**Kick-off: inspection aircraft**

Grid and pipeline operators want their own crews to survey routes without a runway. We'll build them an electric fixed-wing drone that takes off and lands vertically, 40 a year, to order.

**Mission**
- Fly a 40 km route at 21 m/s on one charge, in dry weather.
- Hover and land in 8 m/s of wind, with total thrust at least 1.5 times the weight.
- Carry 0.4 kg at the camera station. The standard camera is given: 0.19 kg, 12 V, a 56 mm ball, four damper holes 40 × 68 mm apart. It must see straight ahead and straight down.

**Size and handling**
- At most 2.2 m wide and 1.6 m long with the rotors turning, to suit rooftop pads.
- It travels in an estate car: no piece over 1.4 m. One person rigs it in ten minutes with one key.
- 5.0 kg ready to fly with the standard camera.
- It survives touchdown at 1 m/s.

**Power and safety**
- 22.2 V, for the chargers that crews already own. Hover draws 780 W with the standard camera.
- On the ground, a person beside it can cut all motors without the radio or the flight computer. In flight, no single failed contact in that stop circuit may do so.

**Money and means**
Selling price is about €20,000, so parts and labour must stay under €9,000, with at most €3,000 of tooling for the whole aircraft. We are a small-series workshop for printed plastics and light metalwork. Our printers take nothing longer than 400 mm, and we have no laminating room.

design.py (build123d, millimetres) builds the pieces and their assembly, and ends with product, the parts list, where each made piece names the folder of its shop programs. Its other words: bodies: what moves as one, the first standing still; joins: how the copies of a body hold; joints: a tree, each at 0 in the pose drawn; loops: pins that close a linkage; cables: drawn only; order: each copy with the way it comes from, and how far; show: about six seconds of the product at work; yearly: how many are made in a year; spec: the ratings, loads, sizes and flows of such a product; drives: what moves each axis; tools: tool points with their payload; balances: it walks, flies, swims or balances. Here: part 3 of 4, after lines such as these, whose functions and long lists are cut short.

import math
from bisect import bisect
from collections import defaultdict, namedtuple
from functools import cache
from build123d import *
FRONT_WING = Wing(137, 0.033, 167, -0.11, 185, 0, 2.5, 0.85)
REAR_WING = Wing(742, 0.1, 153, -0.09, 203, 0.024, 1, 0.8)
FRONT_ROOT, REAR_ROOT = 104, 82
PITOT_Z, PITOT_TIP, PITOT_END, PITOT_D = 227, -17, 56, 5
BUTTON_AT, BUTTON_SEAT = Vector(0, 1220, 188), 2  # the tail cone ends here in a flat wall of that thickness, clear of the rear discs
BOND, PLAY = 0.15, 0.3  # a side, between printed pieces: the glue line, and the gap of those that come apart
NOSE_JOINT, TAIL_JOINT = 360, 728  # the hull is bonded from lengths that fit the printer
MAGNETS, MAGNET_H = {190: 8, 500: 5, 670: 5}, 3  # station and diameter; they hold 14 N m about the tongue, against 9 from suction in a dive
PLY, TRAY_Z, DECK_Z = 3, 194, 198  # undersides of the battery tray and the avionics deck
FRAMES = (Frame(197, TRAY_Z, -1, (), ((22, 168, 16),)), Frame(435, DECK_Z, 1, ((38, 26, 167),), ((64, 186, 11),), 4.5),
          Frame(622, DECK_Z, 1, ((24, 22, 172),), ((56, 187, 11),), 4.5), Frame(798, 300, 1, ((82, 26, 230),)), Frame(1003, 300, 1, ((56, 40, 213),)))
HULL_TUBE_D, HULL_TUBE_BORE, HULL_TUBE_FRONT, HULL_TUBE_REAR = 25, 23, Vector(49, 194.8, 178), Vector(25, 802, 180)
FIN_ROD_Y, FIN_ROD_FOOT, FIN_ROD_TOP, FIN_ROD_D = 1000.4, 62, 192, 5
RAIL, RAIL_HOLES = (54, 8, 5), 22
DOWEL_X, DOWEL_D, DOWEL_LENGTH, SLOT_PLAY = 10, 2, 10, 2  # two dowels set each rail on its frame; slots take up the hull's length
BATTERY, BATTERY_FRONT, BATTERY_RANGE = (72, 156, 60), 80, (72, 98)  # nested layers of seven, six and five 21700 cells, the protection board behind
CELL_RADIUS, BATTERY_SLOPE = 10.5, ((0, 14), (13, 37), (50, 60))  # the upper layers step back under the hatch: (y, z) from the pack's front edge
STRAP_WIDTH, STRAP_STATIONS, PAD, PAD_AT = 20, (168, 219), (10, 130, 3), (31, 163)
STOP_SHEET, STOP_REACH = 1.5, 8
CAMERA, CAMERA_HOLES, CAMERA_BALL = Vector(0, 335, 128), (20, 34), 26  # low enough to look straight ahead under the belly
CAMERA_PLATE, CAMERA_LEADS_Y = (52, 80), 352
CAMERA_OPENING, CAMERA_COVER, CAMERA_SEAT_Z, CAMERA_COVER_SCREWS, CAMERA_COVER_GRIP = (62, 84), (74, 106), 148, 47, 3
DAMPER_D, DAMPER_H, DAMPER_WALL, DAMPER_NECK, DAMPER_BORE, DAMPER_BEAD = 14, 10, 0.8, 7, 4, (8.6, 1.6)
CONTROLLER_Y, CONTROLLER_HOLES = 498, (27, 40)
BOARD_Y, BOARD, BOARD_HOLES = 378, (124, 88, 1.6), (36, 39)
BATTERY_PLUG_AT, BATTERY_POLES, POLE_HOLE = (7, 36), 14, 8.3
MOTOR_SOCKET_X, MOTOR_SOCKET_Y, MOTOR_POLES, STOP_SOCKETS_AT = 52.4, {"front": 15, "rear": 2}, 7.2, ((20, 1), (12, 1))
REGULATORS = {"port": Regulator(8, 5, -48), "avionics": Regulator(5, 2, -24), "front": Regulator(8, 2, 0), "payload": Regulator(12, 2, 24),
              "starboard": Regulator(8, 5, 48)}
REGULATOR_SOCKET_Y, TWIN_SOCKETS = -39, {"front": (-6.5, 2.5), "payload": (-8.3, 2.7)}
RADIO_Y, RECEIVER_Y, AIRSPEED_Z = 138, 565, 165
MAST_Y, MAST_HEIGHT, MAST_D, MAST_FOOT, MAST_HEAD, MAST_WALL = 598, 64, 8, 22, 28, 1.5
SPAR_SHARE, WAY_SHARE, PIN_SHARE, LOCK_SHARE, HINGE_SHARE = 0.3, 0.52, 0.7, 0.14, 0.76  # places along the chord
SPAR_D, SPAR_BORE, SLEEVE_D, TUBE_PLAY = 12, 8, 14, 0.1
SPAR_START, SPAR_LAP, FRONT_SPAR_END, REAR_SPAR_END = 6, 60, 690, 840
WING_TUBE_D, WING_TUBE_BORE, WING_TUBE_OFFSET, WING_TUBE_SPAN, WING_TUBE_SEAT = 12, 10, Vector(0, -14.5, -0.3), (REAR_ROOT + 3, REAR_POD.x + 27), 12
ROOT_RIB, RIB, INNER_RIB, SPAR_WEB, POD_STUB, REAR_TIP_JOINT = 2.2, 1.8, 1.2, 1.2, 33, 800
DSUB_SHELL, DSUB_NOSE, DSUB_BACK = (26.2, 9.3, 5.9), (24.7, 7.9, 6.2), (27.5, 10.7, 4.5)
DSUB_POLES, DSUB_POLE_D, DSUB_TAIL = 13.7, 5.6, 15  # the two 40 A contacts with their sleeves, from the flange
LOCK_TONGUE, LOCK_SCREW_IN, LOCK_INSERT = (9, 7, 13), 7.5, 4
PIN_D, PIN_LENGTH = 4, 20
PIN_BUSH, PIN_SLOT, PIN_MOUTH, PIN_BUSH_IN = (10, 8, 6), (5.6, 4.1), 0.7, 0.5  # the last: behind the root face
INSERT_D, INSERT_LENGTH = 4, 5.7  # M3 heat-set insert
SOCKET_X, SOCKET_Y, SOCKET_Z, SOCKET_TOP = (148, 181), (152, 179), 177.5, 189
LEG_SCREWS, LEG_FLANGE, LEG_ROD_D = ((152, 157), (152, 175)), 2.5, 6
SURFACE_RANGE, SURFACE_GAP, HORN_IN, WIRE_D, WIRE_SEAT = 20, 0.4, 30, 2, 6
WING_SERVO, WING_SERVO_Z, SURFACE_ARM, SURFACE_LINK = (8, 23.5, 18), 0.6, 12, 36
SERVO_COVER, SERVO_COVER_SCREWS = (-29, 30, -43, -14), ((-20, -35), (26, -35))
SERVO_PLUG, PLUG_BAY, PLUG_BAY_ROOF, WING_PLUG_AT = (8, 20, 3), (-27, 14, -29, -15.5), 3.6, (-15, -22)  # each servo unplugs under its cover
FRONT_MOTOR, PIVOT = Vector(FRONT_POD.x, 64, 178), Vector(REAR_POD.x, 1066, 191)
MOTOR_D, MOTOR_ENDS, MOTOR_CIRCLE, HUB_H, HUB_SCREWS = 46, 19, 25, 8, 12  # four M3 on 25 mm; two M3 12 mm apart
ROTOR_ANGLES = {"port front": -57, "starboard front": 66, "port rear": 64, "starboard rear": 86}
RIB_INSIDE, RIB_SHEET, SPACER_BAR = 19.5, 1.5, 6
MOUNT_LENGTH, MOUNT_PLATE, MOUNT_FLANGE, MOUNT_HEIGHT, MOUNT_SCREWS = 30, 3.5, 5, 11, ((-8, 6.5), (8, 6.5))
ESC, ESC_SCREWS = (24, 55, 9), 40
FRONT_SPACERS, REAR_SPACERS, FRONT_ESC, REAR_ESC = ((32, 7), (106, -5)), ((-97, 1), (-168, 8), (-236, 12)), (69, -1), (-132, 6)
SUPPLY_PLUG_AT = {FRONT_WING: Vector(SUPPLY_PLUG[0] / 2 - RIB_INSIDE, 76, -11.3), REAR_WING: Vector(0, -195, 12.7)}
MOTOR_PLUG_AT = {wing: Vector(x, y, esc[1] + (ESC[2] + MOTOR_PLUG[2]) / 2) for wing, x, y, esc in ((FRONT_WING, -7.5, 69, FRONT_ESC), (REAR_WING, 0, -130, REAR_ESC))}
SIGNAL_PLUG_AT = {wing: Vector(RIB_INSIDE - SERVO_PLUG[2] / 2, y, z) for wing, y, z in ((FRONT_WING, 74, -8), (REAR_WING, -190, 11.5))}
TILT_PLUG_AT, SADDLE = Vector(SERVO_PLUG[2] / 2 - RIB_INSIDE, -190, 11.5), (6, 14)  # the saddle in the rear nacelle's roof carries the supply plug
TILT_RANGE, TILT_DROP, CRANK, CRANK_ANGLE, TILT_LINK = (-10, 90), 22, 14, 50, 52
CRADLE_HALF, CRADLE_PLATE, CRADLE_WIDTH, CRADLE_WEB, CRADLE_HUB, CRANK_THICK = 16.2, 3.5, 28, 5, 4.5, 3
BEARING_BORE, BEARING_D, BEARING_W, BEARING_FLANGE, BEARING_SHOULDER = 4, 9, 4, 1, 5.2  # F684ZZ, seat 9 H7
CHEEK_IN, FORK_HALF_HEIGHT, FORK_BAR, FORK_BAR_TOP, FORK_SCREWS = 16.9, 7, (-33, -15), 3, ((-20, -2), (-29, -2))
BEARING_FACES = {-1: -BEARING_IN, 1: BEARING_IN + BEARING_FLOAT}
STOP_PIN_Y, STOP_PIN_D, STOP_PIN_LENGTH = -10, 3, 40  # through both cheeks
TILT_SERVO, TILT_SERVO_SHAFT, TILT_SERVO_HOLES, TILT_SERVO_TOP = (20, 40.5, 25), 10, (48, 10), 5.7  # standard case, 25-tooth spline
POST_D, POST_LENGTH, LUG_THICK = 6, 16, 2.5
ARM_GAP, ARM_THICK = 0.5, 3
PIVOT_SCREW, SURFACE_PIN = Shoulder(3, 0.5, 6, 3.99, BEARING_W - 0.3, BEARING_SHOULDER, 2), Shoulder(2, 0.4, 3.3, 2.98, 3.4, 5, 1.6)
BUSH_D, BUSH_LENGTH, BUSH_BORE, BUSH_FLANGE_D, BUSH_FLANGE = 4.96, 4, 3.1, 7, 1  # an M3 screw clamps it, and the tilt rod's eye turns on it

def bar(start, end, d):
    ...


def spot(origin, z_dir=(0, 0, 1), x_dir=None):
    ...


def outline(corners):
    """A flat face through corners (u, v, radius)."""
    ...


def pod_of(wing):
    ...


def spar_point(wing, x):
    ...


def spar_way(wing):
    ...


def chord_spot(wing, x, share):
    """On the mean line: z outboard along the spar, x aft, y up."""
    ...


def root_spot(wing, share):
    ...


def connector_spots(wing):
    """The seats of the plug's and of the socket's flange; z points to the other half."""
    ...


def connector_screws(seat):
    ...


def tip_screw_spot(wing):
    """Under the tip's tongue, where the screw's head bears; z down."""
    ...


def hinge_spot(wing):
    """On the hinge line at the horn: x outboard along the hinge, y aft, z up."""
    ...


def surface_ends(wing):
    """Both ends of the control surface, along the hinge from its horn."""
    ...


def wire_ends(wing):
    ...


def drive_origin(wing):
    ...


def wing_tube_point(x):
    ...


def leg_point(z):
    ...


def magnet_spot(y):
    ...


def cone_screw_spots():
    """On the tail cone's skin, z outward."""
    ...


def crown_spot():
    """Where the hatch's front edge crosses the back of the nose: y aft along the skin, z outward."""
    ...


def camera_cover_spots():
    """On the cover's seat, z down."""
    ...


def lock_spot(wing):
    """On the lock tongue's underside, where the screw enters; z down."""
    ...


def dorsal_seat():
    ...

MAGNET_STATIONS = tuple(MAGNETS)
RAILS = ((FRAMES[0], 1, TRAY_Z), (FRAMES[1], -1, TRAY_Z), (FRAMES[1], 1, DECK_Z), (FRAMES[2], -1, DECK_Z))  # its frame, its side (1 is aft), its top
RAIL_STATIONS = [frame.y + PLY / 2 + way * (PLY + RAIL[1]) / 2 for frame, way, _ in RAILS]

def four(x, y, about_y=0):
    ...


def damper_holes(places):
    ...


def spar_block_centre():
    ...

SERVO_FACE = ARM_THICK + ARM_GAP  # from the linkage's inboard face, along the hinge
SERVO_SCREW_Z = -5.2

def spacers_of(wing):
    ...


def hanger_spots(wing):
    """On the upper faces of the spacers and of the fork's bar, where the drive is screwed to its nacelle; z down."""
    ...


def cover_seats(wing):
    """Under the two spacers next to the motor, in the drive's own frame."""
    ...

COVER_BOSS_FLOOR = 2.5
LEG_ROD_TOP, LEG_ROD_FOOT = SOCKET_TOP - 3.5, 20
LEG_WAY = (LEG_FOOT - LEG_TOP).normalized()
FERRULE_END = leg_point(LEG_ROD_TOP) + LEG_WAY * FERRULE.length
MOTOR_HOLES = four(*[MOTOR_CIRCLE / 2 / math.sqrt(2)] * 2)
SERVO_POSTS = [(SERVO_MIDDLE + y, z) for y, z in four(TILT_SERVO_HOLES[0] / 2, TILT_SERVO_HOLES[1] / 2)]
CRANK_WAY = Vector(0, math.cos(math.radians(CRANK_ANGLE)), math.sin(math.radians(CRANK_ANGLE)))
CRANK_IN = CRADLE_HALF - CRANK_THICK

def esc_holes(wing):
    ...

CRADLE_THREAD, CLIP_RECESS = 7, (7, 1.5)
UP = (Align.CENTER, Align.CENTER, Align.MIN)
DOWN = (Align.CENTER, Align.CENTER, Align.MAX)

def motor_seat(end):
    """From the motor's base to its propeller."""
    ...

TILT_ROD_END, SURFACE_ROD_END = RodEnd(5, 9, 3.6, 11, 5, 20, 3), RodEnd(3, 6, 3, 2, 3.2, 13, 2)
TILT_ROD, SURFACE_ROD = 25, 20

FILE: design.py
def make_safety_button():
    with BuildPart() as button:
        with BuildSketch():
            RectangleRounded(18, 9, 2)
        extrude(amount=4)
        Cylinder(4, 14, align=DOWN)
    return button.part


@cache
def case(length, width, height, corner=2):
    with BuildPart() as box:
        with BuildSketch():
            RectangleRounded(length, width, corner)
        extrude(amount=height)
    return box.part


CONTROLLER, RADIO, RECEIVER, AIRSPEED, GNSS, BATTERY_PLUG = (44, 84, 14), (62, 36, 14), (17, 32, 8), (20, 20, 10), (36, 14), (30, 14, 36)

def make_battery():
    """Its origin is the middle of its lower front edge; the wrapping follows the cells."""
    width, length, height = BATTERY
    with BuildPart() as battery:
        with BuildSketch(Plane.YZ):
            add(outline(((0, 0, 0), (length, 0, 0), (length, height, CELL_RADIUS), *((y, z, CELL_RADIUS) for y, z in BATTERY_SLOPE[::-1]))))
        extrude(amount=width / 2, both=True)
    return battery.part


def make_flight_controller():
    with BuildPart() as controller:
        add(case(*CONTROLLER, 4))
        with Locations((0, 0, CONTROLLER[2])):
            Box(36, 36, 8, align=UP)  # damped inertial sensors
            with Locations((0, -31), (0, 31)), GridLocations(13, 10, 3, 2):
                Box(10, 4, 6, mode=Mode.SUBTRACT)  # keyed sockets
    return controller.part


def make_radio():
    with BuildPart() as radio:
        add(case(*RADIO))
        with Locations((0, 0, RADIO[2])), GridLocations(6, 0, 8, 1):
            Box(3, RADIO[1], 6, mode=Mode.SUBTRACT)
        add([bar((x, 0, RADIO[2] - 4), (x, 0, RADIO[2] + 20), 7) for x in (24, -24)])  # antennas
    return radio.part


def make_satellite_receiver():
    with BuildPart() as gnss:
        Cylinder(GNSS[0] / 2, GNSS[1], align=UP)
        fillet(gnss.edges().filter_by(GeomType.CIRCLE).sort_by(Axis.Z)[-1], 4)
    return gnss.part


@cache
def make_damper():
    """The ball stands on z = 0; each neck takes a plate of 3, behind a bead that is pulled through."""
    ball, neck, bore, bead, half = DAMPER_D / 2, DAMPER_NECK / 2, DAMPER_BORE / 2, DAMPER_BEAD[0] / 2, DAMPER_H / 2
    end, wall = half + PLY + DAMPER_BEAD[1], DAMPER_WALL
    with BuildPart() as damper:
        with BuildSketch(Plane.XZ.shift_origin((0, 0, half))):
            add(outline(((bore, half - wall, 0), (ball - wall, half - wall, 2.5 - wall), (ball - wall, 0, 0), (ball, 0, 0), (ball, half, 2.5), (neck, half, 0),
                         (neck, half + PLY, 0), (bead, half + PLY, 0), (bead, half + PLY + 0.5, 0), (neck - 0.5, end, 0), (bore, end, 0))))
            mirror(about=Plane.XZ)
        revolve(axis=Axis.Z)
    return damper.part


STRAP_HEIGHT = PLY + PAD[2] + BATTERY[2]


@cache
def make_strap():
    with BuildPart() as strap:
        with BuildSketch(Plane.XZ):
            RectangleRounded(BATTERY[0] + 2.4, STRAP_HEIGHT + 2.4, 1.2)
            Rectangle(BATTERY[0], STRAP_HEIGHT, mode=Mode.SUBTRACT)
        extrude(amount=STRAP_WIDTH / 2, both=True)
    return strap.part


CAMERA_TOP = TRAY_Z - DAMPER_H - CAMERA.Z  # above the ball's centre


def make_camera_base():
    with BuildPart() as base:
        with BuildSketch(Plane.XY.offset(CAMERA_TOP)):
            RectangleRounded(*CAMERA_PLATE, 6)
            damper_holes(four(*CAMERA_HOLES))
        extrude(amount=-PLY)
        add(bar((0, 0, 36), (0, 0, CAMERA_TOP - 1), 2 * CAMERA_BALL - 1))
        add(bar((0, 0, 36), (0, 0, 46), 12.06), mode=Mode.SUBTRACT)
    return base.part


def make_camera_yoke():
    with BuildPart() as yoke:
        Sphere(CAMERA_BALL + 2)
        Cylinder(CAMERA_BALL + 2, 35.8, align=UP)
        Cylinder(6, 45.95, align=UP)
        with Locations((0, 0, CAMERA_BALL + 1)):
            Box(36, 80, 80, align=DOWN, mode=Mode.SUBTRACT)
        Cylinder(3.03, 46.1, rotation=(0, 90, 0), mode=Mode.SUBTRACT)
    return yoke.part


def make_camera_ball():
    with BuildPart() as ball:
        Sphere(CAMERA_BALL)
        Box(35.6, 60, 60, mode=Mode.INTERSECT)
        Cylinder(3, 46, rotation=(0, 90, 0))
        add([bar((x, 0, -CAMERA_BALL), (x, 0, 6 - CAMERA_BALL), d) for x, d in ((-6, 14), (8, 9))], mode=Mode.SUBTRACT)  # zoom and thermal lens
    return ball.part


# ---------------------------------------------------------------- Where every copy lies
SIDES = {"port": 1, "starboard": -1}
WINGS = {"front": FRONT_WING, "rear": REAR_WING}
SURFACES = {"front": "elevator", "rear": "aileron"}
TIPS = {"front": "front wing tip", "rear": "wing tip"}
Drivetrain = namedtuple("Drivetrain", "stator rotor controller rated peak amps")  # N m, and the controller's limit
DRIVETRAINS = {"front": Drivetrain("Lift motor stator", "Lift motor rotor", "Lift controller", 0.6, 0.86, 38),
               "rear": Drivetrain("Motor stator", "Motor rotor", "Speed controller", 0.43, 0.64, 27)}
UNITS = [(side, end) for end in WINGS for side in SIDES]
X, Y, Z = Vector(1, 0, 0), Vector(0, 1, 0), Vector(0, 0, 1)
Copy = namedtuple("Copy", "name unit body place")
COPIES = defaultdict(list)


def put(piece, unit, *places, body="airframe"):
    for place in places:
        COPIES[piece].append(Copy(f"{piece}-{len(COPIES[piece]) + 1}", unit, body, place))


def places(piece):
    return [copy.place for copy in COPIES[piece]]


def named(unit, *pieces):
    return [copy.name for piece in pieces for copy in COPIES[piece] if copy.unit == unit]


def on_side(side, point):
    point = Vector(point)
    return Vector(SIDES[side] * point.X, point.Y, point.Z)


def sided(side, place):
    """The place to port, or its image to starboard, of a piece that is symmetric about its own YZ plane."""
    plane = Plane(place)
    return spot(on_side(side, plane.origin), on_side(side, plane.z_dir), on_side(side, plane.x_dir) * SIDES[side])


HULL_TUBE_LENGTH, WING_TUBE_LENGTH = round((HULL_TUBE_REAR - HULL_TUBE_FRONT).length), WING_TUBE_SPAN[1] - WING_TUBE_SPAN[0]
FRONT_SLEEVE_LENGTH, REAR_SLEEVE_LENGTH = 2 * FRONT_ROOT - 2, REAR_ROOT - SPAR_START - 1
LEG_ROD_LENGTH = round((leg_point(LEG_ROD_TOP) - leg_point(LEG_ROD_FOOT)).length)
TRAY_TOP, DECK_TOP = TRAY_Z + PLY, DECK_Z + PLY
CONTROLLER_Z, BOARD_Z = DECK_TOP + DAMPER_H + PLY, TRAY_TOP + POST_LENGTH
FACING_AFT = Rot(0, 0, 180)
BOARD_AT = Pos(0, BOARD_Y, BOARD_Z) * FACING_AFT  # its inlet toward the battery


def main_spar_length(wing):
    return pod_of(wing).x + POD_STUB - SPAR_START


def outer_spar_start(wing):
    return pod_of(wing).x + POD_STUB - SPAR_LAP


def outer_spar_length(wing):
    return (FRONT_SPAR_END if wing is FRONT_WING else REAR_SPAR_END) - outer_spar_start(wing)


def place_fuselage():
    unit = "fuselage"
    for piece in ("Nose hull", "Middle hull", "Tail hull", "Tail cone",
                  "Hatch", "Front bow", "Middle bow", "Rear bow", "Hatch tongue", "Finger tab", "Dorsal fin", "Ventral fin", "Outlet cup", "Camera cover"):
        put(piece, unit, Location())
    for piece, frame in zip(("Nose frame", "Bay frame", "Aft frame", "Spar frame", "Fin frame"), FRAMES):
        put(piece, unit, spot((0, frame.y + PLY, 0), -Y, X))
    for side in SIDES:
        put("Hull torque tube", unit, sided(side, spot(HULL_TUBE_FRONT, HULL_TUBE_REAR - HULL_TUBE_FRONT)))
        put("Rear sleeve", side, sided(side, spot(spar_point(REAR_WING, SPAR_START), spar_way(REAR_WING))))
        for y in MAGNET_STATIONS:
            half, magnet = ("nose", "Magnet") if y < NOSE_JOINT else ("middle", "Small magnet")
            put(magnet, half + " hull", sided(side, magnet_spot(y) * Pos(0, 0, -MAGNET_H)))
            put(magnet, f"bow {y}", sided(side, magnet_spot(y) * Pos(0, 0, MAGNET_H) * Rot(180, 0, 0)))
    for half, at in zip(("nose", "middle"), camera_cover_spots()):
        put("Insert", half + " hull", at)
        put("Screw M3x8", "camera cover", at * Pos(0, 0, CAMERA_COVER_GRIP))
    put("Front sleeve", unit, spot(spar_point(FRONT_WING, -FRONT_SLEEVE_LENGTH / 2), X))
    put("Spar block", unit, Pos(spar_block_centre()))
    put("Fin rod", unit, Pos(0, FIN_ROD_Y, FIN_ROD_FOOT))
    put("Pitot", unit, spot((0, PITOT_TIP, PITOT_Z), Y, X))
    put("Safety button", unit, spot(BUTTON_AT, Y, X))
    put("Button nut", unit, spot(BUTTON_AT - Y * BUTTON_SEAT, -Y, X))
    put("Tapping screw", "tail cone", *cone_screw_spots())
    for k, ((frame, way, z), y) in enumerate(zip(RAILS, RAIL_STATIONS)):
        put("Rail", f"rail {k}", Pos(0, y, z))
        put("Rail dowel", f"rail {k}", *(spot((x, frame.y + PLY * (way < 0), z - RAIL[2] / 2), Y * way) for x in (DOWEL_X, -DOWEL_X)))
        put("Screw M3x8", "tray rails" if z == TRAY_Z else "deck rails", *(Pos(x, y, z + PLY) for x in (RAIL_HOLES, -RAIL_HOLES)))


def place_equipment():
    unit = "equipment"
    put("Avionics deck", unit, Pos(0, 0, DECK_Z))
    put("Battery tray", unit, Pos(0, 0, TRAY_Z))
    put("Battery pad", unit, *(Pos(way * PAD_AT[0], PAD_AT[1], TRAY_TOP) for way in (1, -1)))
    put("Battery", unit, Pos(0, BATTERY_FRONT, TRAY_TOP + PAD[2]))
    put("Strap", unit, *(Pos(0, y, TRAY_Z + STRAP_HEIGHT / 2) for y in STRAP_STATIONS))
    for stop in (Pos(0, BATTERY_FRONT, TRAY_TOP) * FACING_AFT, Pos(0, BATTERY_FRONT + BATTERY[1], TRAY_TOP)):
        put("Battery stop", "stop", stop)
        put("Rail", "stop", stop * Pos(0, STOP_REACH, -PLY))
        put("Screw M3x8", "stop", *(stop * Pos(x, STOP_REACH, STOP_SHEET) for x in (RAIL_HOLES, -RAIL_HOLES)))
    put("Damper", "camera", *(Pos(x, y, TRAY_Z - DAMPER_H) for x, y in four(*CAMERA_HOLES, CAMERA.Y)))
    put("Damper", "controller", *(Pos(x, y, DECK_TOP) for x, y in four(*CONTROLLER_HOLES, CONTROLLER_Y)))
    for x, y in four(*BOARD_HOLES, BOARD_Y):
        put("Post", "board", Pos(x, y, TRAY_TOP))
        put("Screw M3x8", "board below", spot((x, y, TRAY_Z), -Z))
        put("Screw M3x6", "board above", Pos(x, y, BOARD_Z + BOARD[2]))
    put("Power board", unit, BOARD_AT)
    put("Battery socket", unit, BOARD_AT * Pos(*BATTERY_PLUG_AT, BOARD[2]))
    put("Controller tray", unit, Pos(0, CONTROLLER_Y, CONTROLLER_Z - PLY))
    put("Flight controller", unit, Pos(0, CONTROLLER_Y, CONTROLLER_Z))
    put("Control receiver", unit, Pos(0, RECEIVER_Y, DECK_TOP))
    put("Radio", unit, spot((0, RADIO_Y, TRAY_Z), -Z, X))
    put("Receiver mast", unit, Pos(0, MAST_Y, DECK_TOP))
    put("Satellite receiver", unit, Pos(0, MAST_Y, DECK_TOP + MAST_HEIGHT))
    put("Airspeed sensor", unit, spot((0, FRAMES[0].y, AIRSPEED_Z), -Y, X))
    put("Camera base", unit, Pos(CAMERA))
    put("Camera yoke", unit, Pos(CAMERA), body="camera yoke")
    put("Camera ball", unit, Pos(CAMERA), body="camera ball")


def place_pushrod(unit, body, kind, size, length, first, second, axis):
    """Two rod ends with their eyes at first and second, the threaded rod between them, and its jam nuts."""
    way = (second - first).normalized()
    put(f"{kind} rod end", unit, spot(first, axis.cross(way), axis), spot(second, axis.cross(-way), axis), body=body)
    put(f"{kind} rod", unit, spot((first + second) / 2 + way * (length / 2), way), body=body)
    put(f"{kind} rod nut", unit, spot(first + way * size.length, way, axis), spot(second - way * size.length, -way, axis), body=body)


def surface_points(side, end):
    """Hinge, servo shaft, arm eye and horn eye in the pushrod's plane, and the hinge's direction."""
    hinge, x = hinge_spot(WINGS[end]), -SURFACE_PIN.length / 2
    local = ((x, 0, 0), (x, -SURFACE_LINK, WING_SERVO_Z), (x, -SURFACE_LINK, WING_SERVO_Z - SURFACE_ARM), (x, 0, -SURFACE_ARM))
    return [on_side(side, (hinge * Pos(p)).position) for p in local] + [on_side(side, Plane(hinge).x_dir)]


def tip_name(side, end):
    return f"{side.capitalize()} {TIPS[end]}"


def place_wing(side, end):
    unit, wing, surface = f"{side} {end}", WINGS[end], f"{side} {SURFACES[end]}"
    here, way, hinge = lambda place: sided(side, place), spar_way(wing), hinge_spot(wing)
    for piece in ("inner panel", "outer panel", "nacelle", "servo cover"):
        put(f"{side.capitalize()} {end} {piece}", unit, Location())
    put(f"{end.capitalize()} main spar", unit, here(spot(spar_point(wing, SPAR_START), way)))
    put(f"{end.capitalize()} outer spar", unit, here(spot(spar_point(wing, outer_spar_start(wing)), way)))
    for piece, seat in zip(("Root plug", "Root socket"), connector_spots(wing)):
        put(piece, unit, here(seat))
        put("Tapping screw", f"{unit} {piece}", *map(here, connector_screws(seat)))
    put("Alignment pin", unit, here(root_spot(wing, PIN_SHARE) * Pos(0, 0, -PIN_LENGTH / 2)))
    put("Pin bush", unit, here(root_spot(wing, PIN_SHARE) * Pos(0, 0, -PIN_BUSH_IN)))
    put("Lock insert", unit, here(lock_spot(wing) * Pos(0, 0, PLAY + LOCK_INSERT)))
    put("Screw M3x8", unit + " lock", here(lock_spot(wing) * Pos(0, 0, PLAY + LOCK_INSERT)))
    put(surface.capitalize(), unit, Location(), body=surface)
    put("Horn", unit, here(hinge * Pos(ARM_THICK / 2, 0, 0)), body=surface)
    put(f"{SURFACES[end].capitalize()} wire", unit, here(hinge * spot((wire_ends(wing)[0], 0, 0), X)))
    put("Hinge bush", unit, *(here(hinge * spot((x, 0, 0), X * out)) for x, out in zip(surface_ends(wing), (-1, 1))), body=surface)
    put("Hinge bush", unit + " panel", *(here(hinge * spot((x + out * SURFACE_GAP, 0, 0), X * -out)) for x, out in zip(surface_ends(wing), (-1, 1))))
    put(tip_name(side, end), unit, Location())
    put("Tip screw", unit, here(tip_screw_spot(wing)))
    put("Servo plug", unit, here(hinge * spot((*WING_PLUG_AT, PLUG_BAY_ROOF), -Z, Y)))
    shaft = (SERVO_FACE, -SURFACE_LINK, WING_SERVO_Z)
    put("Wing servo", unit, here(hinge * spot(shaft, -X, Z)))
    put("Wing servo arm", unit, here(hinge * spot(shaft, -X, Y)), body=surface + " arm")
    put("Tapping screw", unit, *(here(hinge * spot((x, y, SERVO_SCREW_Z), -Z)) for x, y in SERVO_COVER_SCREWS))
    _, _, arm_eye, horn_eye, axis = surface_points(side, end)
    place_pushrod(unit, surface + " rod", "Surface", SURFACE_ROD_END, SURFACE_ROD, arm_eye, horn_eye, axis)
    for eye, body in ((arm_eye, surface + " arm"), (horn_eye, surface)):
        put("Surface link pin", unit, spot(eye - axis * (SURFACE_PIN.length / 2), -axis), body=body)
    if end == "rear":
        put("Wing torque tube", unit, here(spot(wing_tube_point(WING_TUBE_SPAN[0]), way)))
    else:
        put(f"{side.capitalize()} leg socket", unit, Location())
        put(f"{side.capitalize()} leg", unit, Location())
        put("Leg rod", unit, here(spot(leg_point(LEG_ROD_TOP), LEG_WAY)))
        put("Leg ferrule", unit, here(spot(FERRULE_END, LEG_WAY)))
        put("Screw M3x8", unit + " leg", *(here(spot((x, y, SOCKET_Z - LEG_FLANGE), -Z)) for x, y in LEG_SCREWS))


def tilt_points(side):
    """Pivot, servo shaft, arm eye and crank eye in the pushrod's plane."""
    pivot = on_side(side, PIVOT) + X * (CRANK_IN - BUSH_LENGTH / 2)
    return pivot, pivot - Y * TILT_LINK, pivot - Y * TILT_LINK + CRANK_WAY * CRANK, pivot + CRANK_WAY * CRANK


def motor_base(side, end):
    return on_side(side, FRONT_MOTOR if end == "front" else PIVOT - Z * TILT_DROP)


def hand_of(side, end):
    return SIDES[side] * (1 if end == "front" else -1)


def place_drive(side, end):
    """Port and starboard drives are the same, not mirrored."""
    unit, wing, front = f"{side} {end}", WINGS[end], end == "front"
    origin, base, carrier = Pos(on_side(side, drive_origin(wing))), Pos(motor_base(side, end)), "airframe" if front else f"{side} cradle"
    turned, outside = base * Rot(0, 0, ROTOR_ANGLES[unit]), RIB_INSIDE + RIB_SHEET
    train, seat = DRIVETRAINS[end], -motor_seat(end)
    put(train.stator, unit, base, body=carrier)
    put("Screw M3x8", unit + " motor", *(base * Pos(x, y, MOUNT_PLATE if front else CRADLE_PLATE) for x, y in MOTOR_HOLES), body=carrier)
    put(train.rotor, unit, turned, body=unit + " rotor")
    put("Right-hand propeller" if hand_of(side, end) > 0 else "Left-hand propeller", unit, turned * Pos(0, 0, seat - HUB_H / 2), body=unit + " rotor")
    put("Screw M3x12", unit, *(turned * spot((x, 0, seat - HUB_H), -Z) for x in (HUB_SCREWS / 2, -HUB_SCREWS / 2)), body=unit + " rotor")
    put(f"{end.capitalize()} rib", unit, *(origin * Pos(way * (outside - RIB_SHEET / 2), 0, 0) for way in (-1, 1)))
    put("Rib spacer", unit, *(origin * Pos(0, y, z) for y, z in spacers_of(wing)))
    put(train.controller, unit, origin * Pos(-RIB_INSIDE, *(FRONT_ESC if front else REAR_ESC)))
    put("Motor plug", unit, origin * Pos(MOTOR_PLUG_AT[wing]))
    put("Supply plug", unit, origin * Pos(SUPPLY_PLUG_AT[wing]))
    put("Servo plug", unit + " signal", origin * spot(SIGNAL_PLUG_AT[wing] + X * (SERVO_PLUG[2] / 2), -X, Z))
    shared = (*spacers_of(wing), *(MOUNT_SCREWS if front else FORK_SCREWS))
    put("Screw M3x6", unit + " first rib", *(origin * spot((-outside, y, z), -X) for y, z in (*shared, *esc_holes(wing), *(() if front else SERVO_POSTS))))
    put("Screw M3x6", unit + " second rib", *(origin * spot((outside, y, z), X) for y, z in shared))
    put("Insert", unit + " hangers", *(sided(side, at) for at in hanger_spots(wing)))
    put("Screw M3x12", unit + " hangers", *(sided(side, at * Pos(0, 0, SPACER_BAR)) for at in hanger_spots(wing)))
    put(f"{end.capitalize()} nacelle cover", unit, Pos(on_side(side, drive_origin(wing)) - drive_origin(wing)))
    put("Screw M3x8", unit + " cover", *(origin * spot(boss - Z * COVER_BOSS_FLOOR, -Z) for boss in cover_seats(wing)))
    if front:
        put("Motor mount", unit, origin)
        return
    put("Tilt fork", unit, origin)
    put("Tilt cradle", unit, origin, body=carrier)
    put("Stop pin", unit, origin * spot((STOP_PIN_LENGTH / 2, STOP_PIN_Y, 0), -X))
    for way, x in BEARING_FACES.items():
        put("Bearing outer ring", unit, origin * spot(X * x, X * way))
        put("Bearing inner ring", unit, origin * spot(X * x, X * way), body=carrier)
        put("Pivot screw", unit, origin * spot(X * (x + way * BEARING_W), X * way), body=carrier)
    put("Post", unit, *(origin * spot((-RIB_INSIDE, y, z), X) for y, z in SERVO_POSTS))
    put("Servo plug", unit + " tilt", origin * spot(TILT_PLUG_AT - X * (SERVO_PLUG[2] / 2), X, Z))
    put("Tilt servo", unit, origin * spot((TILT_SERVO_TOP, -TILT_LINK, 0), X, -Z))
    put("Tilt servo arm", unit, origin * spot((TILT_SERVO_TOP, -TILT_LINK, 0), X, CRANK_WAY.cross(X)), body=f"{side} tilt arm")
    put("Screw M3x8", unit + " servo", *(origin * spot((POST_LENGTH - RIB_INSIDE + LUG_THICK, y, z), X) for y, z in SERVO_POSTS))
    _, _, arm_eye, crank_eye = tilt_points(side)
    place_pushrod(unit, f"{side} tilt rod", "Tilt", TILT_ROD_END, TILT_ROD, arm_eye, crank_eye, X)
    for eye, way, body in ((arm_eye, X, f"{side} tilt arm"), (crank_eye, -X, carrier)):
        put("Tilt link bush", unit, spot(eye + way * (BUSH_LENGTH / 2), way), body=body)
        put("Screw M3x8", unit + " link", spot(eye + way * (BUSH_LENGTH / 2 + BUSH_FLANGE), way), body=body)


place_fuselage()
place_equipment()
for side, end in UNITS:
    place_wing(side, end)
    place_drive(side, end)


# ---------------------------------------------------------------- Pieces
ORANGE, BLACK, BARE = "#f4480e paint", "black anodised", "aluminium"


def made(material, finish, *names):
    return {name: {"folder": name.lower().replace(" ", "_"), "material": material, "finish": finish} for name in names}


def both_sides(*names):
    return [f"{side.capitalize()} {name}" for name in names for side in SIDES]


def bought(name, finish, grams=None, **more):
    return {"bought": name, "finish": finish, **({"grams": grams} if grams else {}), **more}


def carbon(d, bore, length, lay=""):
    shape = f"tube {d} x {bore}" if bore else f"rod {d}"
    return bought(f"carbon fibre {shape}{lay}, {length} long", "black plastic", round(math.pi / 4 * (d * d - bore * bore) * length * 0.00155), material="carbon fibre")


def thread(d, pitch, start, end, male=False):
    return {"male": male, "d": d, "pitch": pitch, "from": list(start), "to": list(end)}


def shoulder_thread(size):
    return [thread(size.thread, size.pitch, (0, 0, -size.length), (0, 0, -size.length - size.tip), True)]


def hub_threads(end):
    return [thread(3, 0.5, (x, 0, -motor_seat(end)), (x, 0, 6 - motor_seat(end))) for x in (HUB_SCREWS / 2, -HUB_SCREWS / 2)]


MOTOR = "brushless outrunner motor 4110, 400 rpm/V, 22.2 V 600 W"
LIFT_MOTOR = "brushless outrunner motor 4114, 420 rpm/V, 22.2 V 850 W, with Hall index sensor"
BASE_THREADS = [thread(3, 0.5, (x, y, 0), (x, y, -5)) for x, y in MOTOR_HOLES]
ESC_THREADS = [thread(3, 0.5, (0, y, 0), (5.5, y, 0)) for y in (ESC_SCREWS / 2, -ESC_SCREWS / 2)]
TILT_SERVO_NAME = "brushless low-profile servo 8 V, 2.5 N m, 4 A at stall, steel gears 300:1, magnetic encoder"
WING_SERVO_NAME = "8 mm wing servo 8 V, 0.5 N m, 1 A at stall, metal gears"
CAMERA_NAME = "two-axis gimbal camera, zoom and thermal, 12 V 8 W, with motors, encoders and slip ring"
BEARING_NAME = "flanged ball bearing F684ZZ 4 x 9 x 4"
BOWS = dict(zip(("Front bow", "Middle bow", "Rear bow"), MAGNET_STATIONS))
MAGNET_SIZES = {"Magnet": max(MAGNETS.values()), "Small magnet": min(MAGNETS.values())}
PIECES = {
    **made("PA12", ORANGE, "Nose hull", "Middle hull", "Tail hull", "Tail cone", "Dorsal fin", "Ventral fin",
           "Front nacelle cover", "Rear nacelle cover", "Camera cover", *both_sides(*TIPS.values(), "leg", "elevator", "aileron"),
           *both_sides(*(f"{end} {piece}" for end in WINGS for piece in ("inner panel", "outer panel", "nacelle", "servo cover")))),
    **made("ASA", ORANGE, "Hatch"),
    **made("PA12", "black paint", "Outlet cup"),
    **made("PA12", "grey plastic", *BOWS, "Hatch tongue", "Finger tab", "Receiver mast"),
    **made("plywood", "plywood", "Nose frame", "Bay frame", "Aft frame", "Spar frame", "Fin frame", "Avionics deck", "Controller tray", "Battery tray"),
    **made("aluminium 5052-H32", BARE, "Battery stop"),
    **made("aluminium 6061-T6", BARE, "Rail", "Spar block", "Rib spacer", "Post", "Horn", *both_sides("leg socket")),
    **made("aluminium 6061-T6", BLACK, "Front rib", "Rear rib", "Motor mount", "Tilt fork", "Tilt cradle"),
    **made("aluminium 7075-T6", BARE, "Leg ferrule"),
    **made("brass C360", "brass", "Pin bush", "Hinge bush"),
    **made("stainless steel 303", "stainless steel", "Pivot screw", "Tilt link bush", "Surface link pin"),
    **made("stainless steel 304", "stainless steel", "Elevator wire", "Aileron wire"),
    **made("FR4", "green", "Power board"),
    "Hull torque tube": carbon(HULL_TUBE_D, HULL_TUBE_BORE, HULL_TUBE_LENGTH, ", wound at 45 degrees"),
    "Wing torque tube": carbon(WING_TUBE_D, WING_TUBE_BORE, WING_TUBE_LENGTH, ", wound at 45 degrees"),
    "Front sleeve": carbon(SLEEVE_D, SPAR_D, FRONT_SLEEVE_LENGTH),
    "Rear sleeve": carbon(SLEEVE_D, SPAR_D, REAR_SLEEVE_LENGTH),
    # The spars are bought ground to 0.1 under their nominal size, so that they slide in the next tube.
    **{f"{end.capitalize()} main spar": carbon(SPAR_D, SPAR_BORE, main_spar_length(wing)) for end, wing in WINGS.items()},
    **{f"{end.capitalize()} outer spar": carbon(SPAR_BORE, 6, outer_spar_length(wing)) for end, wing in WINGS.items()},
    "Fin rod": carbon(FIN_ROD_D, 0, FIN_ROD_TOP - FIN_ROD_FOOT),
    "Leg rod": carbon(LEG_ROD_D, 0, LEG_ROD_LENGTH),
    "Motor stator": bought(MOTOR, "#161616 paint", 65, threads=BASE_THREADS),
    "Motor rotor": bought(MOTOR, "#161616 paint", 45, threads=hub_threads("rear")),
    "Lift motor stator": bought(LIFT_MOTOR, "#161616 paint", 92, threads=BASE_THREADS),
    "Lift motor rotor": bought(LIFT_MOTOR, "#161616 paint", 58, threads=hub_threads("front")),
    "Right-hand propeller": bought("folding carbon propeller 400 x 165, counter-clockwise", "#1a1a1a plastic", 26),
    "Left-hand propeller": bought("folding carbon propeller 400 x 165, clockwise", "#1a1a1a plastic", 26),
    "Speed controller": bought("brushless speed controller 22.2 V 40 A with heat sink and keyed plugs", "#b02018 paint", 22, threads=ESC_THREADS),
    "Lift controller": bought("brushless speed controller 22.2 V 50 A with heat sink, index input and propeller parking", "#b02018 paint", 26, threads=ESC_THREADS),
    "Supply plug": bought("XT60 two-pole connector 60 A, keyed, mated pair", "yellow plastic", 7),
    "Motor plug": bought("MR60 three-pole connector 60 A, keyed, mated pair", "yellow plastic", 8),
    "Tilt servo": bought(TILT_SERVO_NAME, "black plastic", 52),
    "Tilt servo arm": bought(TILT_SERVO_NAME, BARE, 5, threads=[thread(3, 0.5, (0, CRANK, ARM_GAP + ARM_THICK), (0, CRANK, ARM_GAP))]),
    "Wing servo": bought(WING_SERVO_NAME, "black plastic", 8),
    "Wing servo arm": bought(WING_SERVO_NAME, BARE, 1, threads=[thread(2, 0.4, (0, SURFACE_ARM, ARM_GAP + ARM_THICK), (0, SURFACE_ARM, ARM_GAP))]),
    **{f"{kind} rod end": bought(f"rod end M{size.thread}, eye {size.eye}", "black plastic", grams,
                                 threads=[thread(size.thread, pitch, (0, size.length, 0), (0, size.length - 8, 0))])
       for kind, size, pitch, grams in (("Tilt", TILT_ROD_END, 0.5, 1.5), ("Surface", SURFACE_ROD_END, 0.4, 0.4))},
    "Tilt rod": {"bought": f"ROD M3x{TILT_ROD}"},
    "Surface rod": {"bought": f"ROD M2x{SURFACE_ROD}"},
    "Tilt rod nut": {"bought": "ISO4032 M3"},
    "Surface rod nut": {"bought": "ISO4032 M2"},
    "Bearing outer ring": bought(BEARING_NAME, "steel", 0.7),
    "Bearing inner ring": bought(BEARING_NAME, "steel", 0.3),
    "Root plug": bought("D-sub 7W2 connector plug, 2 x 40 A and 5 x 7.5 A poles, solder cups, float bushes", "zinc steel", 10),
    "Root socket": bought("D-sub 7W2 connector socket, 2 x 40 A and 5 x 7.5 A poles, solder cups, float bushes", "zinc steel", 10),
    "Servo plug": bought("three-pole servo connector 5 A, keyed and latching, mated pair", "black plastic", 1),  # plug and socket drawn as one
    "Battery": bought("lithium-ion battery pack 6S3P 22.2 V 12 Ah, with protection board, 100 A slow fuse and thermistor", "#2456a8 plastic", 1320),
    "Battery socket": bought("QS8-S anti-spark battery connector 110 A, mated pair", "black plastic", 34),  # socket and the battery's plug drawn as one
    "Battery pad": bought("self-adhesive non-slip rubber strip {} x {} x {}".format(*PAD), "black rubber", 5, material="rubber"),
    "Strap": bought("hook-and-loop battery strap 20 x 400", "black fabric", 5, material="fabric", flexible=True),
    "Flight controller": bought("flight controller 5 V 2.5 W, three inertial sensors and barometer", "dark grey plastic", 60),
    "Radio": bought("data and video radio 12 V 6 W with two antennas", BARE, 50),
    "Control receiver": bought("radio control receiver 5 V 0.5 W", "black plastic", 6),
    "Satellite receiver": bought("satellite receiver with compass 5 V 0.8 W", "black plastic", 28),
    "Airspeed sensor": bought("differential pressure sensor 5 V 0.05 W", "dark grey plastic", 4),
    "Pitot": bought("pitot-static tube 5 x 73", "#8a3a1c paint", 5),
    "Safety button": bought("latching two-pole stop button with lamp, M8 x 0.75", "white plastic", 2, threads=[thread(8, 0.75, (0, 0, 0), (0, 0, -14), True)]),
    "Button nut": {"bought": "ISO4035 M8x0.75"},
    "Camera base": bought(CAMERA_NAME, "dark grey plastic", 60),
    "Camera yoke": bought(CAMERA_NAME, "dark grey plastic", 40),
    "Camera ball": bought(CAMERA_NAME, "black plastic", 90),
    "Damper": bought("hollow silicone gimbal damping ball 14 x 10, 0.7 N/mm", "black rubber", 0.8, material="silicone"),
    **{name: {"bought": f"MAGNET {d}x{MAGNET_H}"} for name, d in MAGNET_SIZES.items()},
    "Rail dowel": {"bought": f"ISO2338 {DOWEL_D}x{DOWEL_LENGTH}"},
    "Alignment pin": {"bought": f"ISO2338 {PIN_D}x{PIN_LENGTH}"},
    "Stop pin": {"bought": f"ISO2338 {STOP_PIN_D}x{STOP_PIN_LENGTH}"},
    "Insert": {"bought": f"INSERT M3x{INSERT_LENGTH}"},
    "Lock insert": {"bought": f"INSERT M3x{LOCK_INSERT}"},
    "Tapping screw": {"bought": "TAPPING 2.2x9.5"},
    "Tip screw": {"bought": "TAPPING 2.2x6.5"},
    **{f"Screw M3x{length}": {"bought": f"ISO7380 M3x{length}"} for length in (6, 8, 12)},
}
for piece, size in (("Pivot screw", PIVOT_SCREW), ("Surface link pin", SURFACE_PIN)):
    PIECES[piece]["threads"] = shoulder_thread(size)
PIECES["Horn"]["threads"] = [thread(2, 0.4, (-ARM_THICK / 2, 0, -SURFACE_ARM), (ARM_THICK / 2, 0, -SURFACE_ARM))]
PIECES["Tilt cradle"]["threads"] = [*(thread(3, 0.5, X * x, X * (x - way * CRADLE_THREAD)) for way, x in BEARING_FACES.items()),
                                    thread(3, 0.5, X * CRANK_IN + CRANK_WAY * CRANK, X * CRADLE_HALF + CRANK_WAY * CRANK)]

BODIES = {"airframe": []}
for copies in COPIES.values():
    for copy in copies:
        if copy.body != "airframe":
            BODIES.setdefault(copy.body, []).append(copy.name)


# ---------------------------------------------------------------- Joins
# Every screw in metal goes in with medium thread-locker. Bonds are epoxy, and retaining compound between metals.
# Alignment pins and their bushes cure in a root jig, which sets their height against a master spar.
def glued(host, *guests):
    return [[guest, host, "glue"] for guest in guests]


def stuck(host, *guests):
    return glued(host, *guests)


def melted_in(host, *inserts):
    return [[insert, host, "press"] for insert in inserts]


def wing_joins(side, end):
    unit, title, host = f"{side} {end}", side.capitalize(), "Nose hull-1" if end == "front" else "Tail hull-1"
    inner, pod, outer, spar, outer_spar = named(unit, *(f"{title} {end} {piece}" for piece in ("inner panel", "nacelle", "outer panel")),
                                                f"{end.capitalize()} main spar", f"{end.capitalize()} outer spar")
    first_rib, second_rib = named(unit, f"{end.capitalize()} rib")
    joins = [*glued(spar, inner, pod, outer_spar), *glued(pod, inner, outer), *melted_in(pod, *named(unit + " hangers", "Insert")),
             *glued(outer, outer_spar, *named(unit + " panel", "Hinge bush")), *stuck(outer, *named(unit, "Wing servo", "Servo plug")),
             *glued(inner, *named(unit, "Alignment pin")), *glued(host, *named(unit, "Pin bush")),
             *stuck(*named(unit, DRIVETRAINS[end].controller, "Motor plug")), *stuck(second_rib, *named(unit + " signal", "Servo plug")),
             *stuck(first_rib if end == "front" else pod, *named(unit, "Supply plug")),
             *melted_in(host, *named(unit, "Lock insert")), *glued(f"{title} {SURFACES[end]}-1", *named(unit, "Horn", "Hinge bush"))]
    if end == "front":
        rod, ferrule = named(unit, "Leg rod", "Leg ferrule")
        return joins + glued(f"{title} leg socket-1", spar, inner) + glued(f"{title} leg-1", rod, ferrule) + glued(ferrule, rod)
    return [*joins, *glued(*named(unit, "Wing torque tube"), inner, pod),
            *glued(*named(unit, "Tilt fork", "Stop pin", "Bearing outer ring")), *stuck(first_rib, *named(unit + " tilt", "Servo plug"))]

FRAME_NAMES = dict(zip(FRAMES, ("Nose frame-1", "Bay frame-1", "Aft frame-1", "Spar frame-1", "Fin frame-1")))
DAMPED = {"camera": ("Battery tray-1", "Camera base-1"), "controller": ("Avionics deck-1", "Controller tray-1")}
BATTERY_PADS = ["Battery pad-1", "Battery pad-2"]
JOINS = [
    *glued("Nose hull-1", "Middle hull-1", "Nose frame-1", "Front sleeve-1", "Pitot-1", *named("nose hull", "Magnet")),
    *glued("Middle hull-1", "Tail hull-1", "Bay frame-1", "Aft frame-1", *named("middle hull", "Small magnet")),
    *melted_in("Nose hull-1", *named("nose hull", "Insert")), *melted_in("Middle hull-1", *named("middle hull", "Insert")),
    *glued("Tail hull-1", "Spar frame-1", "Fin frame-1", "Rear sleeve-1", "Rear sleeve-2", "Dorsal fin-1", "Ventral fin-1", "Fin rod-1", "Outlet cup-1"),
    *glued("Spar block-1", "Spar frame-1", "Rear sleeve-1", "Rear sleeve-2"), *glued("Ventral fin-1", "Fin rod-1"),
    *(join for name in named("fuselage", "Hull torque tube") for join in glued(name, *(FRAME_NAMES[frame] for frame in FRAMES[:4]))),
    *(join for k, (frame, _, _) in enumerate(RAILS)
      for join in glued(FRAME_NAMES[frame], *named(f"rail {k}", "Rail", "Rail dowel")) + glued(*named(f"rail {k}", "Rail", "Rail dowel"))),
    *glued("Hatch-1", "Hatch tongue-1", "Finger tab-1", *(f"{bow}-1" for bow in BOWS)),
    *(join for bow, y in BOWS.items() for join in glued(f"{bow}-1", *named(f"bow {y}", *MAGNET_SIZES))),
    *([below.name, above.name, "magnet"] for piece in MAGNET_SIZES for below, above in zip(COPIES[piece][::2], COPIES[piece][1::2])),
    *stuck("Battery tray-1", *BATTERY_PADS, "Radio-1"), *stuck("Nose frame-1", "Airspeed sensor-1"), *stuck("Avionics deck-1", "Control receiver-1"),
    *stuck("Controller tray-1", "Flight controller-1"), *glued("Avionics deck-1", "Receiver mast-1"), *stuck("Receiver mast-1", "Satellite receiver-1"),
    ["Battery socket-1", "Power board-1", "solder"],
    *([ball, plate, "snap"] for level, plates in DAMPED.items() for ball in named(level, "Damper") for plate in plates),
    *([strap, held, "tie"] for strap in ("Strap-1", "Strap-2") for held in ("Battery-1", "Battery tray-1")),
    *(join for side, end in UNITS for join in wing_joins(side, end)),
]


# ---------------------------------------------------------------- Joints and drives
def hinge(name, on, moves, at, axis, limits=None):
    return {"name": name, "type": "hinge", "on": on, "moves": moves, "at": list(at), "axis": list(axis), **({"range": list(limits)} if limits else {})}


def drive(joint, by, rated, peak, speed):
    return {"joint": joint, "by": by, "rated": rated, "peak": peak, "speed": speed, "brake": False}


# Hover, at 6.3 kg with cables and paint: each front rotor lifts 19 N with 0.45 N m and each rear one 12 N; with the payload on top 20.4 N
# and 0.48 N m in front, 80 % of the rating. Front: 26 A give the rated torque, and 38 A the peak, 36 N of thrust. Rear: 18 A and 27 A, 27 N.
# Trimmed, full thrust is 1.9 times the weight.
# Cruise, 21 m/s: the front wing flies at a lift coefficient of 0.7, 1.25 times its stalling speed, and the lift rotors run until 19 m/s.
# The rear pair pushes at about 7500 rpm; each front controller parks its blades fore and aft by the motor's index, and holds them there.
# The tilt's whole range is for flight: on the ground the controller stops it at 20 degrees, where the blades pass 71 above the floor; beyond 50
# one would reach it. The controller also caps airspeed at 25.8 m/s, the flutter speed divided by 1.2.
JOINTS, LOOPS, DRIVES = [], [], []
for side, end in UNITS:
    unit, surface, train = f"{side} {end}", f"{side} {SURFACES[end]}", DRIVETRAINS[end]
    if end == "rear":
        pivot, shaft, arm_eye, crank_eye = tilt_points(side)
        JOINTS += [hinge(f"{side} tilt", "airframe", f"{side} cradle", on_side(side, PIVOT), X, TILT_RANGE),
                   hinge(f"{side} tilt arm", "airframe", f"{side} tilt arm", shaft, X),
                   hinge(f"{side} tilt rod", f"{side} tilt arm", f"{side} tilt rod", arm_eye, X)]
        LOOPS.append({"between": [f"{side} tilt rod", f"{side} cradle"], "at": list(crank_eye), "axis": list(X)})
        DRIVES.append(drive(f"{side} tilt", named(unit, "Tilt servo", "Tilt servo arm"), 1.0, 2.5, 60))
    JOINTS.append(hinge(f"{unit} rotor", "airframe" if end == "front" else f"{side} cradle", f"{unit} rotor", motor_base(side, end), Z * hand_of(side, end)))
    DRIVES.append(drive(f"{unit} rotor", named(unit, train.stator, train.rotor), train.rated, train.peak, 48000))
    pivot, shaft, arm_eye, horn_eye, axis = surface_points(side, end)
    axis *= SIDES[side]
    JOINTS += [hinge(surface, "airframe", surface, pivot, axis, (-SURFACE_RANGE, SURFACE_RANGE)),
               hinge(surface + " arm", "airframe", surface + " arm", shaft, axis), hinge(surface + " rod", surface + " arm", surface + " rod", arm_eye, axis)]
    LOOPS.append({"between": [surface + " rod", surface], "at": list(horn_eye), "axis": list(axis)})
    DRIVES.append(drive(surface, named(unit, "Wing servo", "Wing servo arm"), 0.2, 0.5, 400))
JOINTS += [hinge("camera pan", "airframe", "camera yoke", CAMERA, Z, (-160, 160)), hinge("camera tilt", "camera yoke", "camera ball", CAMERA, -X, (0, 90))]
DRIVES += [drive("camera pan", ["Camera base-1", "Camera yoke-1"], 0.03, 0.08, 90), drive("camera tilt", ["Camera yoke-1", "Camera ball-1"], 0.03, 0.08, 90)]


# ---------------------------------------------------------------- Order of assembly
def step(names, way=None, travel=30, **more):
    names = [names] if isinstance(names, str) else names
    return {"put": names, **({"from": list(Vector(way).normalized()), "travel": travel} if way is not None else {}), **more}


def axial(unit, piece, travel=14):
    """One step for each direction in which these screws or pins go in, along their own z."""
    ways = defaultdict(list)
    for copy in COPIES[piece]:
        if copy.unit == unit:
            ways[tuple(round(v, 5) for v in Plane(copy.place).z_dir)].append(copy.name)
    return [step(names, way, travel) for way, names in ways.items()]


def group(name, steps, way=None, travel=30, **more):
    return [{"group": name, "steps": steps}, step("@" + name, way, travel, **more)]


def pushrod_steps(unit, kind):
    rod = next(copy for copy in COPIES[f"{kind} rod"] if copy.unit == unit)
    way, nuts, ends = Plane(rod.place).z_dir, named(unit, f"{kind} rod nut"), named(unit, f"{kind} rod end")
    return [step(rod.name), *(step(name, out, 14) for both in (nuts, ends) for name, out in zip(both, (-way, way)))]


def drive_steps(side, end):
    unit, train = f"{side} {end}", DRIVETRAINS[end]
    first_rib, second_rib = named(unit, f"{end.capitalize()} rib")
    motor = [step(named(unit, train.stator, train.rotor), -Z), *axial(unit + " motor", "Screw M3x8")]
    if end == "front":
        steps = [step(named(unit, "Motor mount")), *motor]
    else:
        steps = [step(named(unit, "Tilt fork")), *group(f"{side} cradle with motor", [step(named(unit, "Tilt cradle")), *motor], Y, 50),
                 *(step(list(rings), X * way, 8) for way, rings in zip(BEARING_FACES, zip(named(unit, "Bearing outer ring"), named(unit, "Bearing inner ring")))),
                 *axial(unit, "Pivot screw"), step(named(unit, "Stop pin"), X, 45)]
    steps += [step(first_rib, -X), step(named(unit, "Rib spacer", train.controller, "Post"), X, 45),
              *axial(unit + " first rib", "Screw M3x6"), step(named(unit, "Motor plug"), Z)]
    if end == "rear":
        steps += [step(named(unit, "Tilt servo", "Tilt servo arm"), X, 45), *axial(unit + " servo", "Screw M3x8"),
                  *group(f"{side} tilt pushrod", pushrod_steps(unit, "Tilt"), Z), *axial(unit, "Tilt link bush", 7), *axial(unit + " link", "Screw M3x8", 9)]
    return steps + [step(second_rib, X), *axial(unit + " second rib", "Screw M3x6")]


def wing_steps(side, end):
    unit, wing, title, surface = f"{side} {end}", WINGS[end], side.capitalize(), f"{side} {SURFACES[end]}"
    out, plane = on_side(side, spar_way(wing)), Plane(hinge_spot(wing))
    along, aft, up = (on_side(side, way) for way in (plane.x_dir, plane.y_dir, plane.z_dir))
    inner = [step(f"{title} {end} inner panel-1"), step(named(unit, "Root plug", "Alignment pin"), -out), *axial(unit + " Root plug", "Tapping screw"),
             step(f"{title} leg socket-1", -Z) if end == "front" else step(named(unit, "Wing torque tube"), out, 310)]
    flap = [step(f"{surface.capitalize()}-1"), step(named(unit, "Horn"), -up), *axial(unit, "Hinge bush")]
    outer = [step(f"{title} {end} outer panel-1"), *axial(unit + " panel", "Hinge bush"), step(named(unit, "Wing servo", "Wing servo arm"), -up),
             step(named(unit, "Servo plug"), -up), step(f"{title} {end} servo cover-1", -up), *axial(unit, "Tapping screw")]
    plugs = named(unit, "Supply plug") + named(unit + " signal", "Servo plug") + named(unit + " tilt", "Servo plug")
    return [step(named(unit, f"{end.capitalize()} main spar")), *group(f"{unit} inner panel", inner, out, 400),
            *group(f"{unit} nacelle", [step(f"{title} {end} nacelle-1"), *axial(unit + " hangers", "Insert", 40)], out, 90),
            step(named(unit, f"{end.capitalize()} outer spar"), out, 70), *group(f"{unit} outer panel", outer, out, 420),
            # The wing is bonded now; all that follows comes off again
            *group(f"{surface} with horn", flap, aft, 40), step(named(unit, f"{SURFACES[end].capitalize()} wire"), along, 360),
            step(tip_name(side, end) + "-1", out, 60), *axial(unit, "Tip screw"),
            *group(f"{surface} pushrod", pushrod_steps(unit, "Surface"), -up), *axial(unit, "Surface link pin", 9),
            *group(f"{unit} drive", drive_steps(side, end), -Z, 70), *axial(unit + " hangers", "Screw M3x12", 30), step(plugs, -Z, 40),
            step(named(unit, f"{end.capitalize()} nacelle cover"), -Z, 60), *axial(unit + " cover", "Screw M3x8", 30)]


def leg_steps(side):
    return [step(f"{side.capitalize()} leg-1"), *(step(named(f"{side} front", piece), on_side(side, -LEG_WAY), travel)
                                                  for piece, travel in (("Leg ferrule", 60), ("Leg rod", 240)))]


def tray_steps():
    return [step("Battery tray-1"), step(named("stop", "Battery stop"), Z), step(named("stop", "Rail") + named("camera", "Damper") + ["Radio-1"], -Z),
            *axial("stop", "Screw M3x8"), step(BATTERY_PADS + named("board", "Post"), Z),
            *axial("board below", "Screw M3x8"), *group("power board", [step("Power board-1"), step("Battery socket-1", Z)], Z), *axial("board above", "Screw M3x6")]


def deck_steps():
    return [step("Avionics deck-1"), step(named("controller", "Damper") + ["Receiver mast-1"], Z), step("Controller tray-1", Z),
            step(["Flight controller-1", "Control receiver-1", "Satellite receiver-1"], Z, 40)]


def frame_steps(frame):
    """A frame gets its dowels and rails on the bench."""
    return [step(FRAME_NAMES[frame]), *(step(named(f"rail {k}", piece), Y * way, 14) for k, (host, way, _) in enumerate(RAILS) if host is frame
                                        for piece in ("Rail dowel", "Rail"))]


ORDER = [
    step("Middle hull-1"), *axial("middle hull", "Small magnet"), *axial("middle hull", "Insert"),
    *group("aft frame", frame_steps(FRAMES[2]), path=[[0, -30, 0], [0, 0, 7], [0, -260, 0]]),  # each frame is lifted over the camera's seat
    *group("bay frame", frame_steps(FRAMES[1]), path=[[0, -10, 0], [0, 0, 14], [0, -90, 0]]),
    *group("nose", [step("Nose hull-1"), *axial("nose hull", "Magnet"), *axial("nose hull", "Insert"),
                    *group("nose frame", [*frame_steps(FRAMES[0]), step("Airspeed sensor-1", -Y)], path=[[0, 50, 0], [0, 0, 13], [0, 150, 0]]),
                    step("Front sleeve-1", X, 220), step("Pitot-1", Y, 75)], -Y),
    *axial("fuselage", "Hull torque tube", 560),
    *group("tail", [step("Tail hull-1"), step("Fin frame-1", -Y, 300), step("Spar frame-1", -Y, 100), step("Spar block-1", -Y, 100),
                    *(step(named(side, "Rear sleeve"), on_side(side, spar_way(REAR_WING)), 90) for side in SIDES), step("Dorsal fin-1", Plane(dorsal_seat()).z_dir),
                    *group("ventral fin", [step("Ventral fin-1"), step("Fin rod-1", Z, 100)], -Z, 60)], Y),
    *(step(named(f"{side} {end}", "Root socket", "Pin bush"), on_side(side, spar_way(WINGS[end]))) for side, end in UNITS),
    *(item for side, end in UNITS for item in axial(f"{side} {end} Root socket", "Tapping screw", 25) + axial(f"{side} {end}", "Lock insert", 25)),
    step("Outlet cup-1", X, 40),
    *group("tail cone", [step("Tail cone-1"), step("Safety button-1", Y), step("Button nut-1", -Y)], Y), *axial("tail cone", "Tapping screw"),
    *group("tray", tray_steps(), path=[[0, 0, 14], [0, 28, 0], [0, 0, 150]]), *axial("tray rails", "Screw M3x8"),
    *group("deck", deck_steps(), Z, 120), *axial("deck rails", "Screw M3x8"),
    step(["Camera base-1", "Camera yoke-1", "Camera ball-1"], -Z, 60),
    step("Camera cover-1", -Z, 60), *axial("camera cover", "Screw M3x8"),
    *(item for side, end in UNITS for item in (*group(f"{side} {end} wing", wing_steps(side, end), on_side(side, spar_way(WINGS[end])), 110),
                                               *axial(f"{side} {end} lock", "Screw M3x8"))),
    *(item for side in SIDES for item in (*group(f"{side} leg", leg_steps(side), on_side(side, LEG_WAY)), *axial(f"{side} front leg", "Screw M3x8"))),
    step("Battery-1", path=[[0, 0, 14], [0, 12, 0], [0, 0, 120]]), step(["Strap-1", "Strap-2"], in_place="threaded"),
    *group("hatch", [step("Hatch-1"), step(["Hatch tongue-1", "Finger tab-1", *(f"{bow}-1" for bow in BOWS)], -Z, 70),
                     *(item for y in MAGNETS for piece in MAGNET_SIZES for item in axial(f"bow {y}", piece))],
           (0, 0.85, 0.5), 60, turn={"at": list(crown_spot().position), "axis": list(X), "angle": 14}),
    *(item for side, end in UNITS for item in (step(named(f"{side} {end}", "Right-hand propeller", "Left-hand propeller"), -Z),
                                               *axial(f"{side} {end}", "Screw M3x12"))),
]


# ---------------------------------------------------------------- Cables
# Supply rails
#   22.2 V, 35 A in hover, 137 A for seconds: battery with its 100 A slow fuse, QS8-S anti-spark plug (the isolator, 110 A lasting), shunts of the power board.
#   Each motor (front 26 A rated and 38 A peak, rear 18 A and 27 A): a 40 A fuse, a cut-off transistor and an XT60 socket on the board; a twisted 14 AWG
#     pair through the root connector and an XT60 in the nacelle to its speed controller (front 50 A, rear 40 A); three 16 AWG silicone leads and an MR60
#     on to the motor. The throttle signal has its own plug in the nacelle, and each front motor's index sensor plugs into its controller.
#   Each of the five regulators has its own fuse, so that a short or a jammed servo leaves the other four alive.
#   8 V, 5 A, one for each rear wing: a 20 AWG pair from a VH socket to two 7.5 A poles of the root connector; 22 AWG to the tilt servo (4 A at stall)
#     and 26 AWG to the aileron's (1 A). Each servo holds its own driver and position sensor, and has its own plug.
#   8 V, 2 A of 5: two XH sockets, one to each front root connector and its elevator's servo (1 A).
#   5 V, 2 A: power board to the flight controller, with the current, voltage and stop-lead signals; from there to satellite receiver,
#     airspeed sensor, control receiver and the button's lamp. The controller gives throttles and servos their signals only.
#   12 V, 2 A: two latching Micro-Fit sockets, which no other lead fits, to the radio and to the camera, which holds its gimbal drivers and encoders.
# Stop: both poles of the latching button in the tail cone feed the gates of the four cut-off transistors in parallel, each by its own lead, socket and
#   diode. A press opens both and takes the supply from all four motors without the controller; one failed contact or broken lead cuts nothing in flight.
#   Before take-off the controller reads both leads, with the button pressed and released, and doesn't arm on a fault. In flight the radio's motor cut
#   blocks the throttles.
RED, DARK, GREY, BLUE, CLEAR = "red rubber", "black rubber", "grey rubber", "blue rubber", "clear"
SERVO_CORES = ((-1, DARK), (0, RED), (1, GREY))  # return, 8 V and signal
PHASE_D, PHASES = 2.6, (-1, 0, 1)
CABLES = []


def cable(d, finish, *stops):
    """A stop is a point on the airframe, or (body, point)."""
    stops = [stop if isinstance(stop, tuple) and isinstance(stop[0], str) else ("airframe", stop) for stop in stops]
    points = [Vector(point) for _, point in stops]
    runs = [b - a for a, b in zip(points, points[1:])]
    ways = [runs[0], *(a / a.length ** 2 + b / b.length ** 2 for a, b in zip(runs, runs[1:])), runs[-1]]
    CABLES.append({"d": d, "finish": finish, "through": [[body, list(point), list(way.normalized())] for (body, _), point, way in zip(stops, points, ways)]})


def on_board(x, y, lift=0):
    return (BOARD_AT * Pos(x, y, BOARD[2] + lift)).position


def on_controller(x, y, lift=0):
    return Vector(x, CONTROLLER_Y + y, CONTROLLER_Z + CONTROLLER[2] + lift)


def in_way(wing, x, aft, out=0):
    """A point of the cable way, that far behind its middle."""
    return (chord_spot(wing, x, WAY_SHARE) * Pos(aft, 0, out)).position


def behind_connector(wing, half, lead):
    """Two points of a lead that leaves the plug (half 0) or the socket (1): -1 and 1 are the power contacts, and between them lie the small ones."""
    aft, seat = lead * DSUB_POLES / 2 * (1 if half else -1), connector_spots(wing)[half]
    return [(seat * Pos(aft, 0, -depth)).position for depth in (DSUB_TAIL if abs(lead) == 1 else DSUB_BACK[2], DSUB_TAIL + 3)]


def regulator_socket(name, twin=None, lift=0):
    return on_board(REGULATORS[name].x + (0 if twin is None else TWIN_SOCKETS[name][twin]), REGULATOR_SOCKET_Y, lift)


def hull_cables(side, end):
    wing, front = WINGS[end], end == "front"
    run = lambda *points: [on_side(side, p) for p in points]
    socket = lambda lead: behind_connector(wing, 1, lead)[::-1]
    for k, finish in enumerate((RED, DARK)):
        x, y, up = MOTOR_POLES * (0.5 - k) - MOTOR_SOCKET_X, MOTOR_SOCKET_Y[end], 3.6 * k
        if front:
            way = [on_board(x - 4, y + 12, 27), (57 + up, 328, 228), (58 + 2 * up, 296, 206), (58 + 2 * up, 256, 200 - up), (63 + up, 217 + 15 * k, 191 - k)]
        else:  # low along the side, far from the compass
            way = [on_board(x - 9, y - 6, 27), (69 + up, 392, 226), (69 + up, 408, 198), (63 + up, 430, 184.5), (62.2 + up, 442, 184.3), (54.5 + up, 614, 185.2),
                   (54.2 + up, 630, 185.4), (48, 700, 206 - up), (36 - 4 * up, 778, 222), (35 - 4 * up, 800, 222), (41 - 3 * up, 810 + 13 * k, 210 + k)]
        cable(3, finish, *run(on_board(x, y), on_board(x, y, 16), *way, *socket(2 * k - 1)))
    start = regulator_socket("front", side == "starboard") if front else regulator_socket(side)
    if front:
        supply = [(18, 405, 243), (44, 388, 252), (66, 352, 232), (68, 300, 215), (65, 250, 205), (66, 222, 194)]
        signal = [on_controller(13, -36), on_controller(13, -36, 8), (30, 446, 252), (62, 410, 258), (72, 352, 222), (72, 300, 209), (69, 254, 203), (67, 226, 193)]
    else:
        supply = [(57, 415, 240), (66, 412, 228), (66, 418, 198), (64, 432, 188.4), (64, 444, 188.2), (56, 614, 189.2), (56, 630, 189.4), (45, 700, 209),
                  (31, 778, 222), (30, 800, 221), (37, 815, 210)]
        signal = [on_controller(13, 36), on_controller(13, 36, 8), (28, 548, 242), (44, 580, 222), (40, 720, 218), (27, 778, 225), (26, 800, 222), (34, 819, 211)]
    cable(2.4 if front else 3, RED, start, start + Z * 16, *run(*supply, *socket(-0.25)))
    cable(2.4, GREY, *run(*signal, *socket(0.25)))
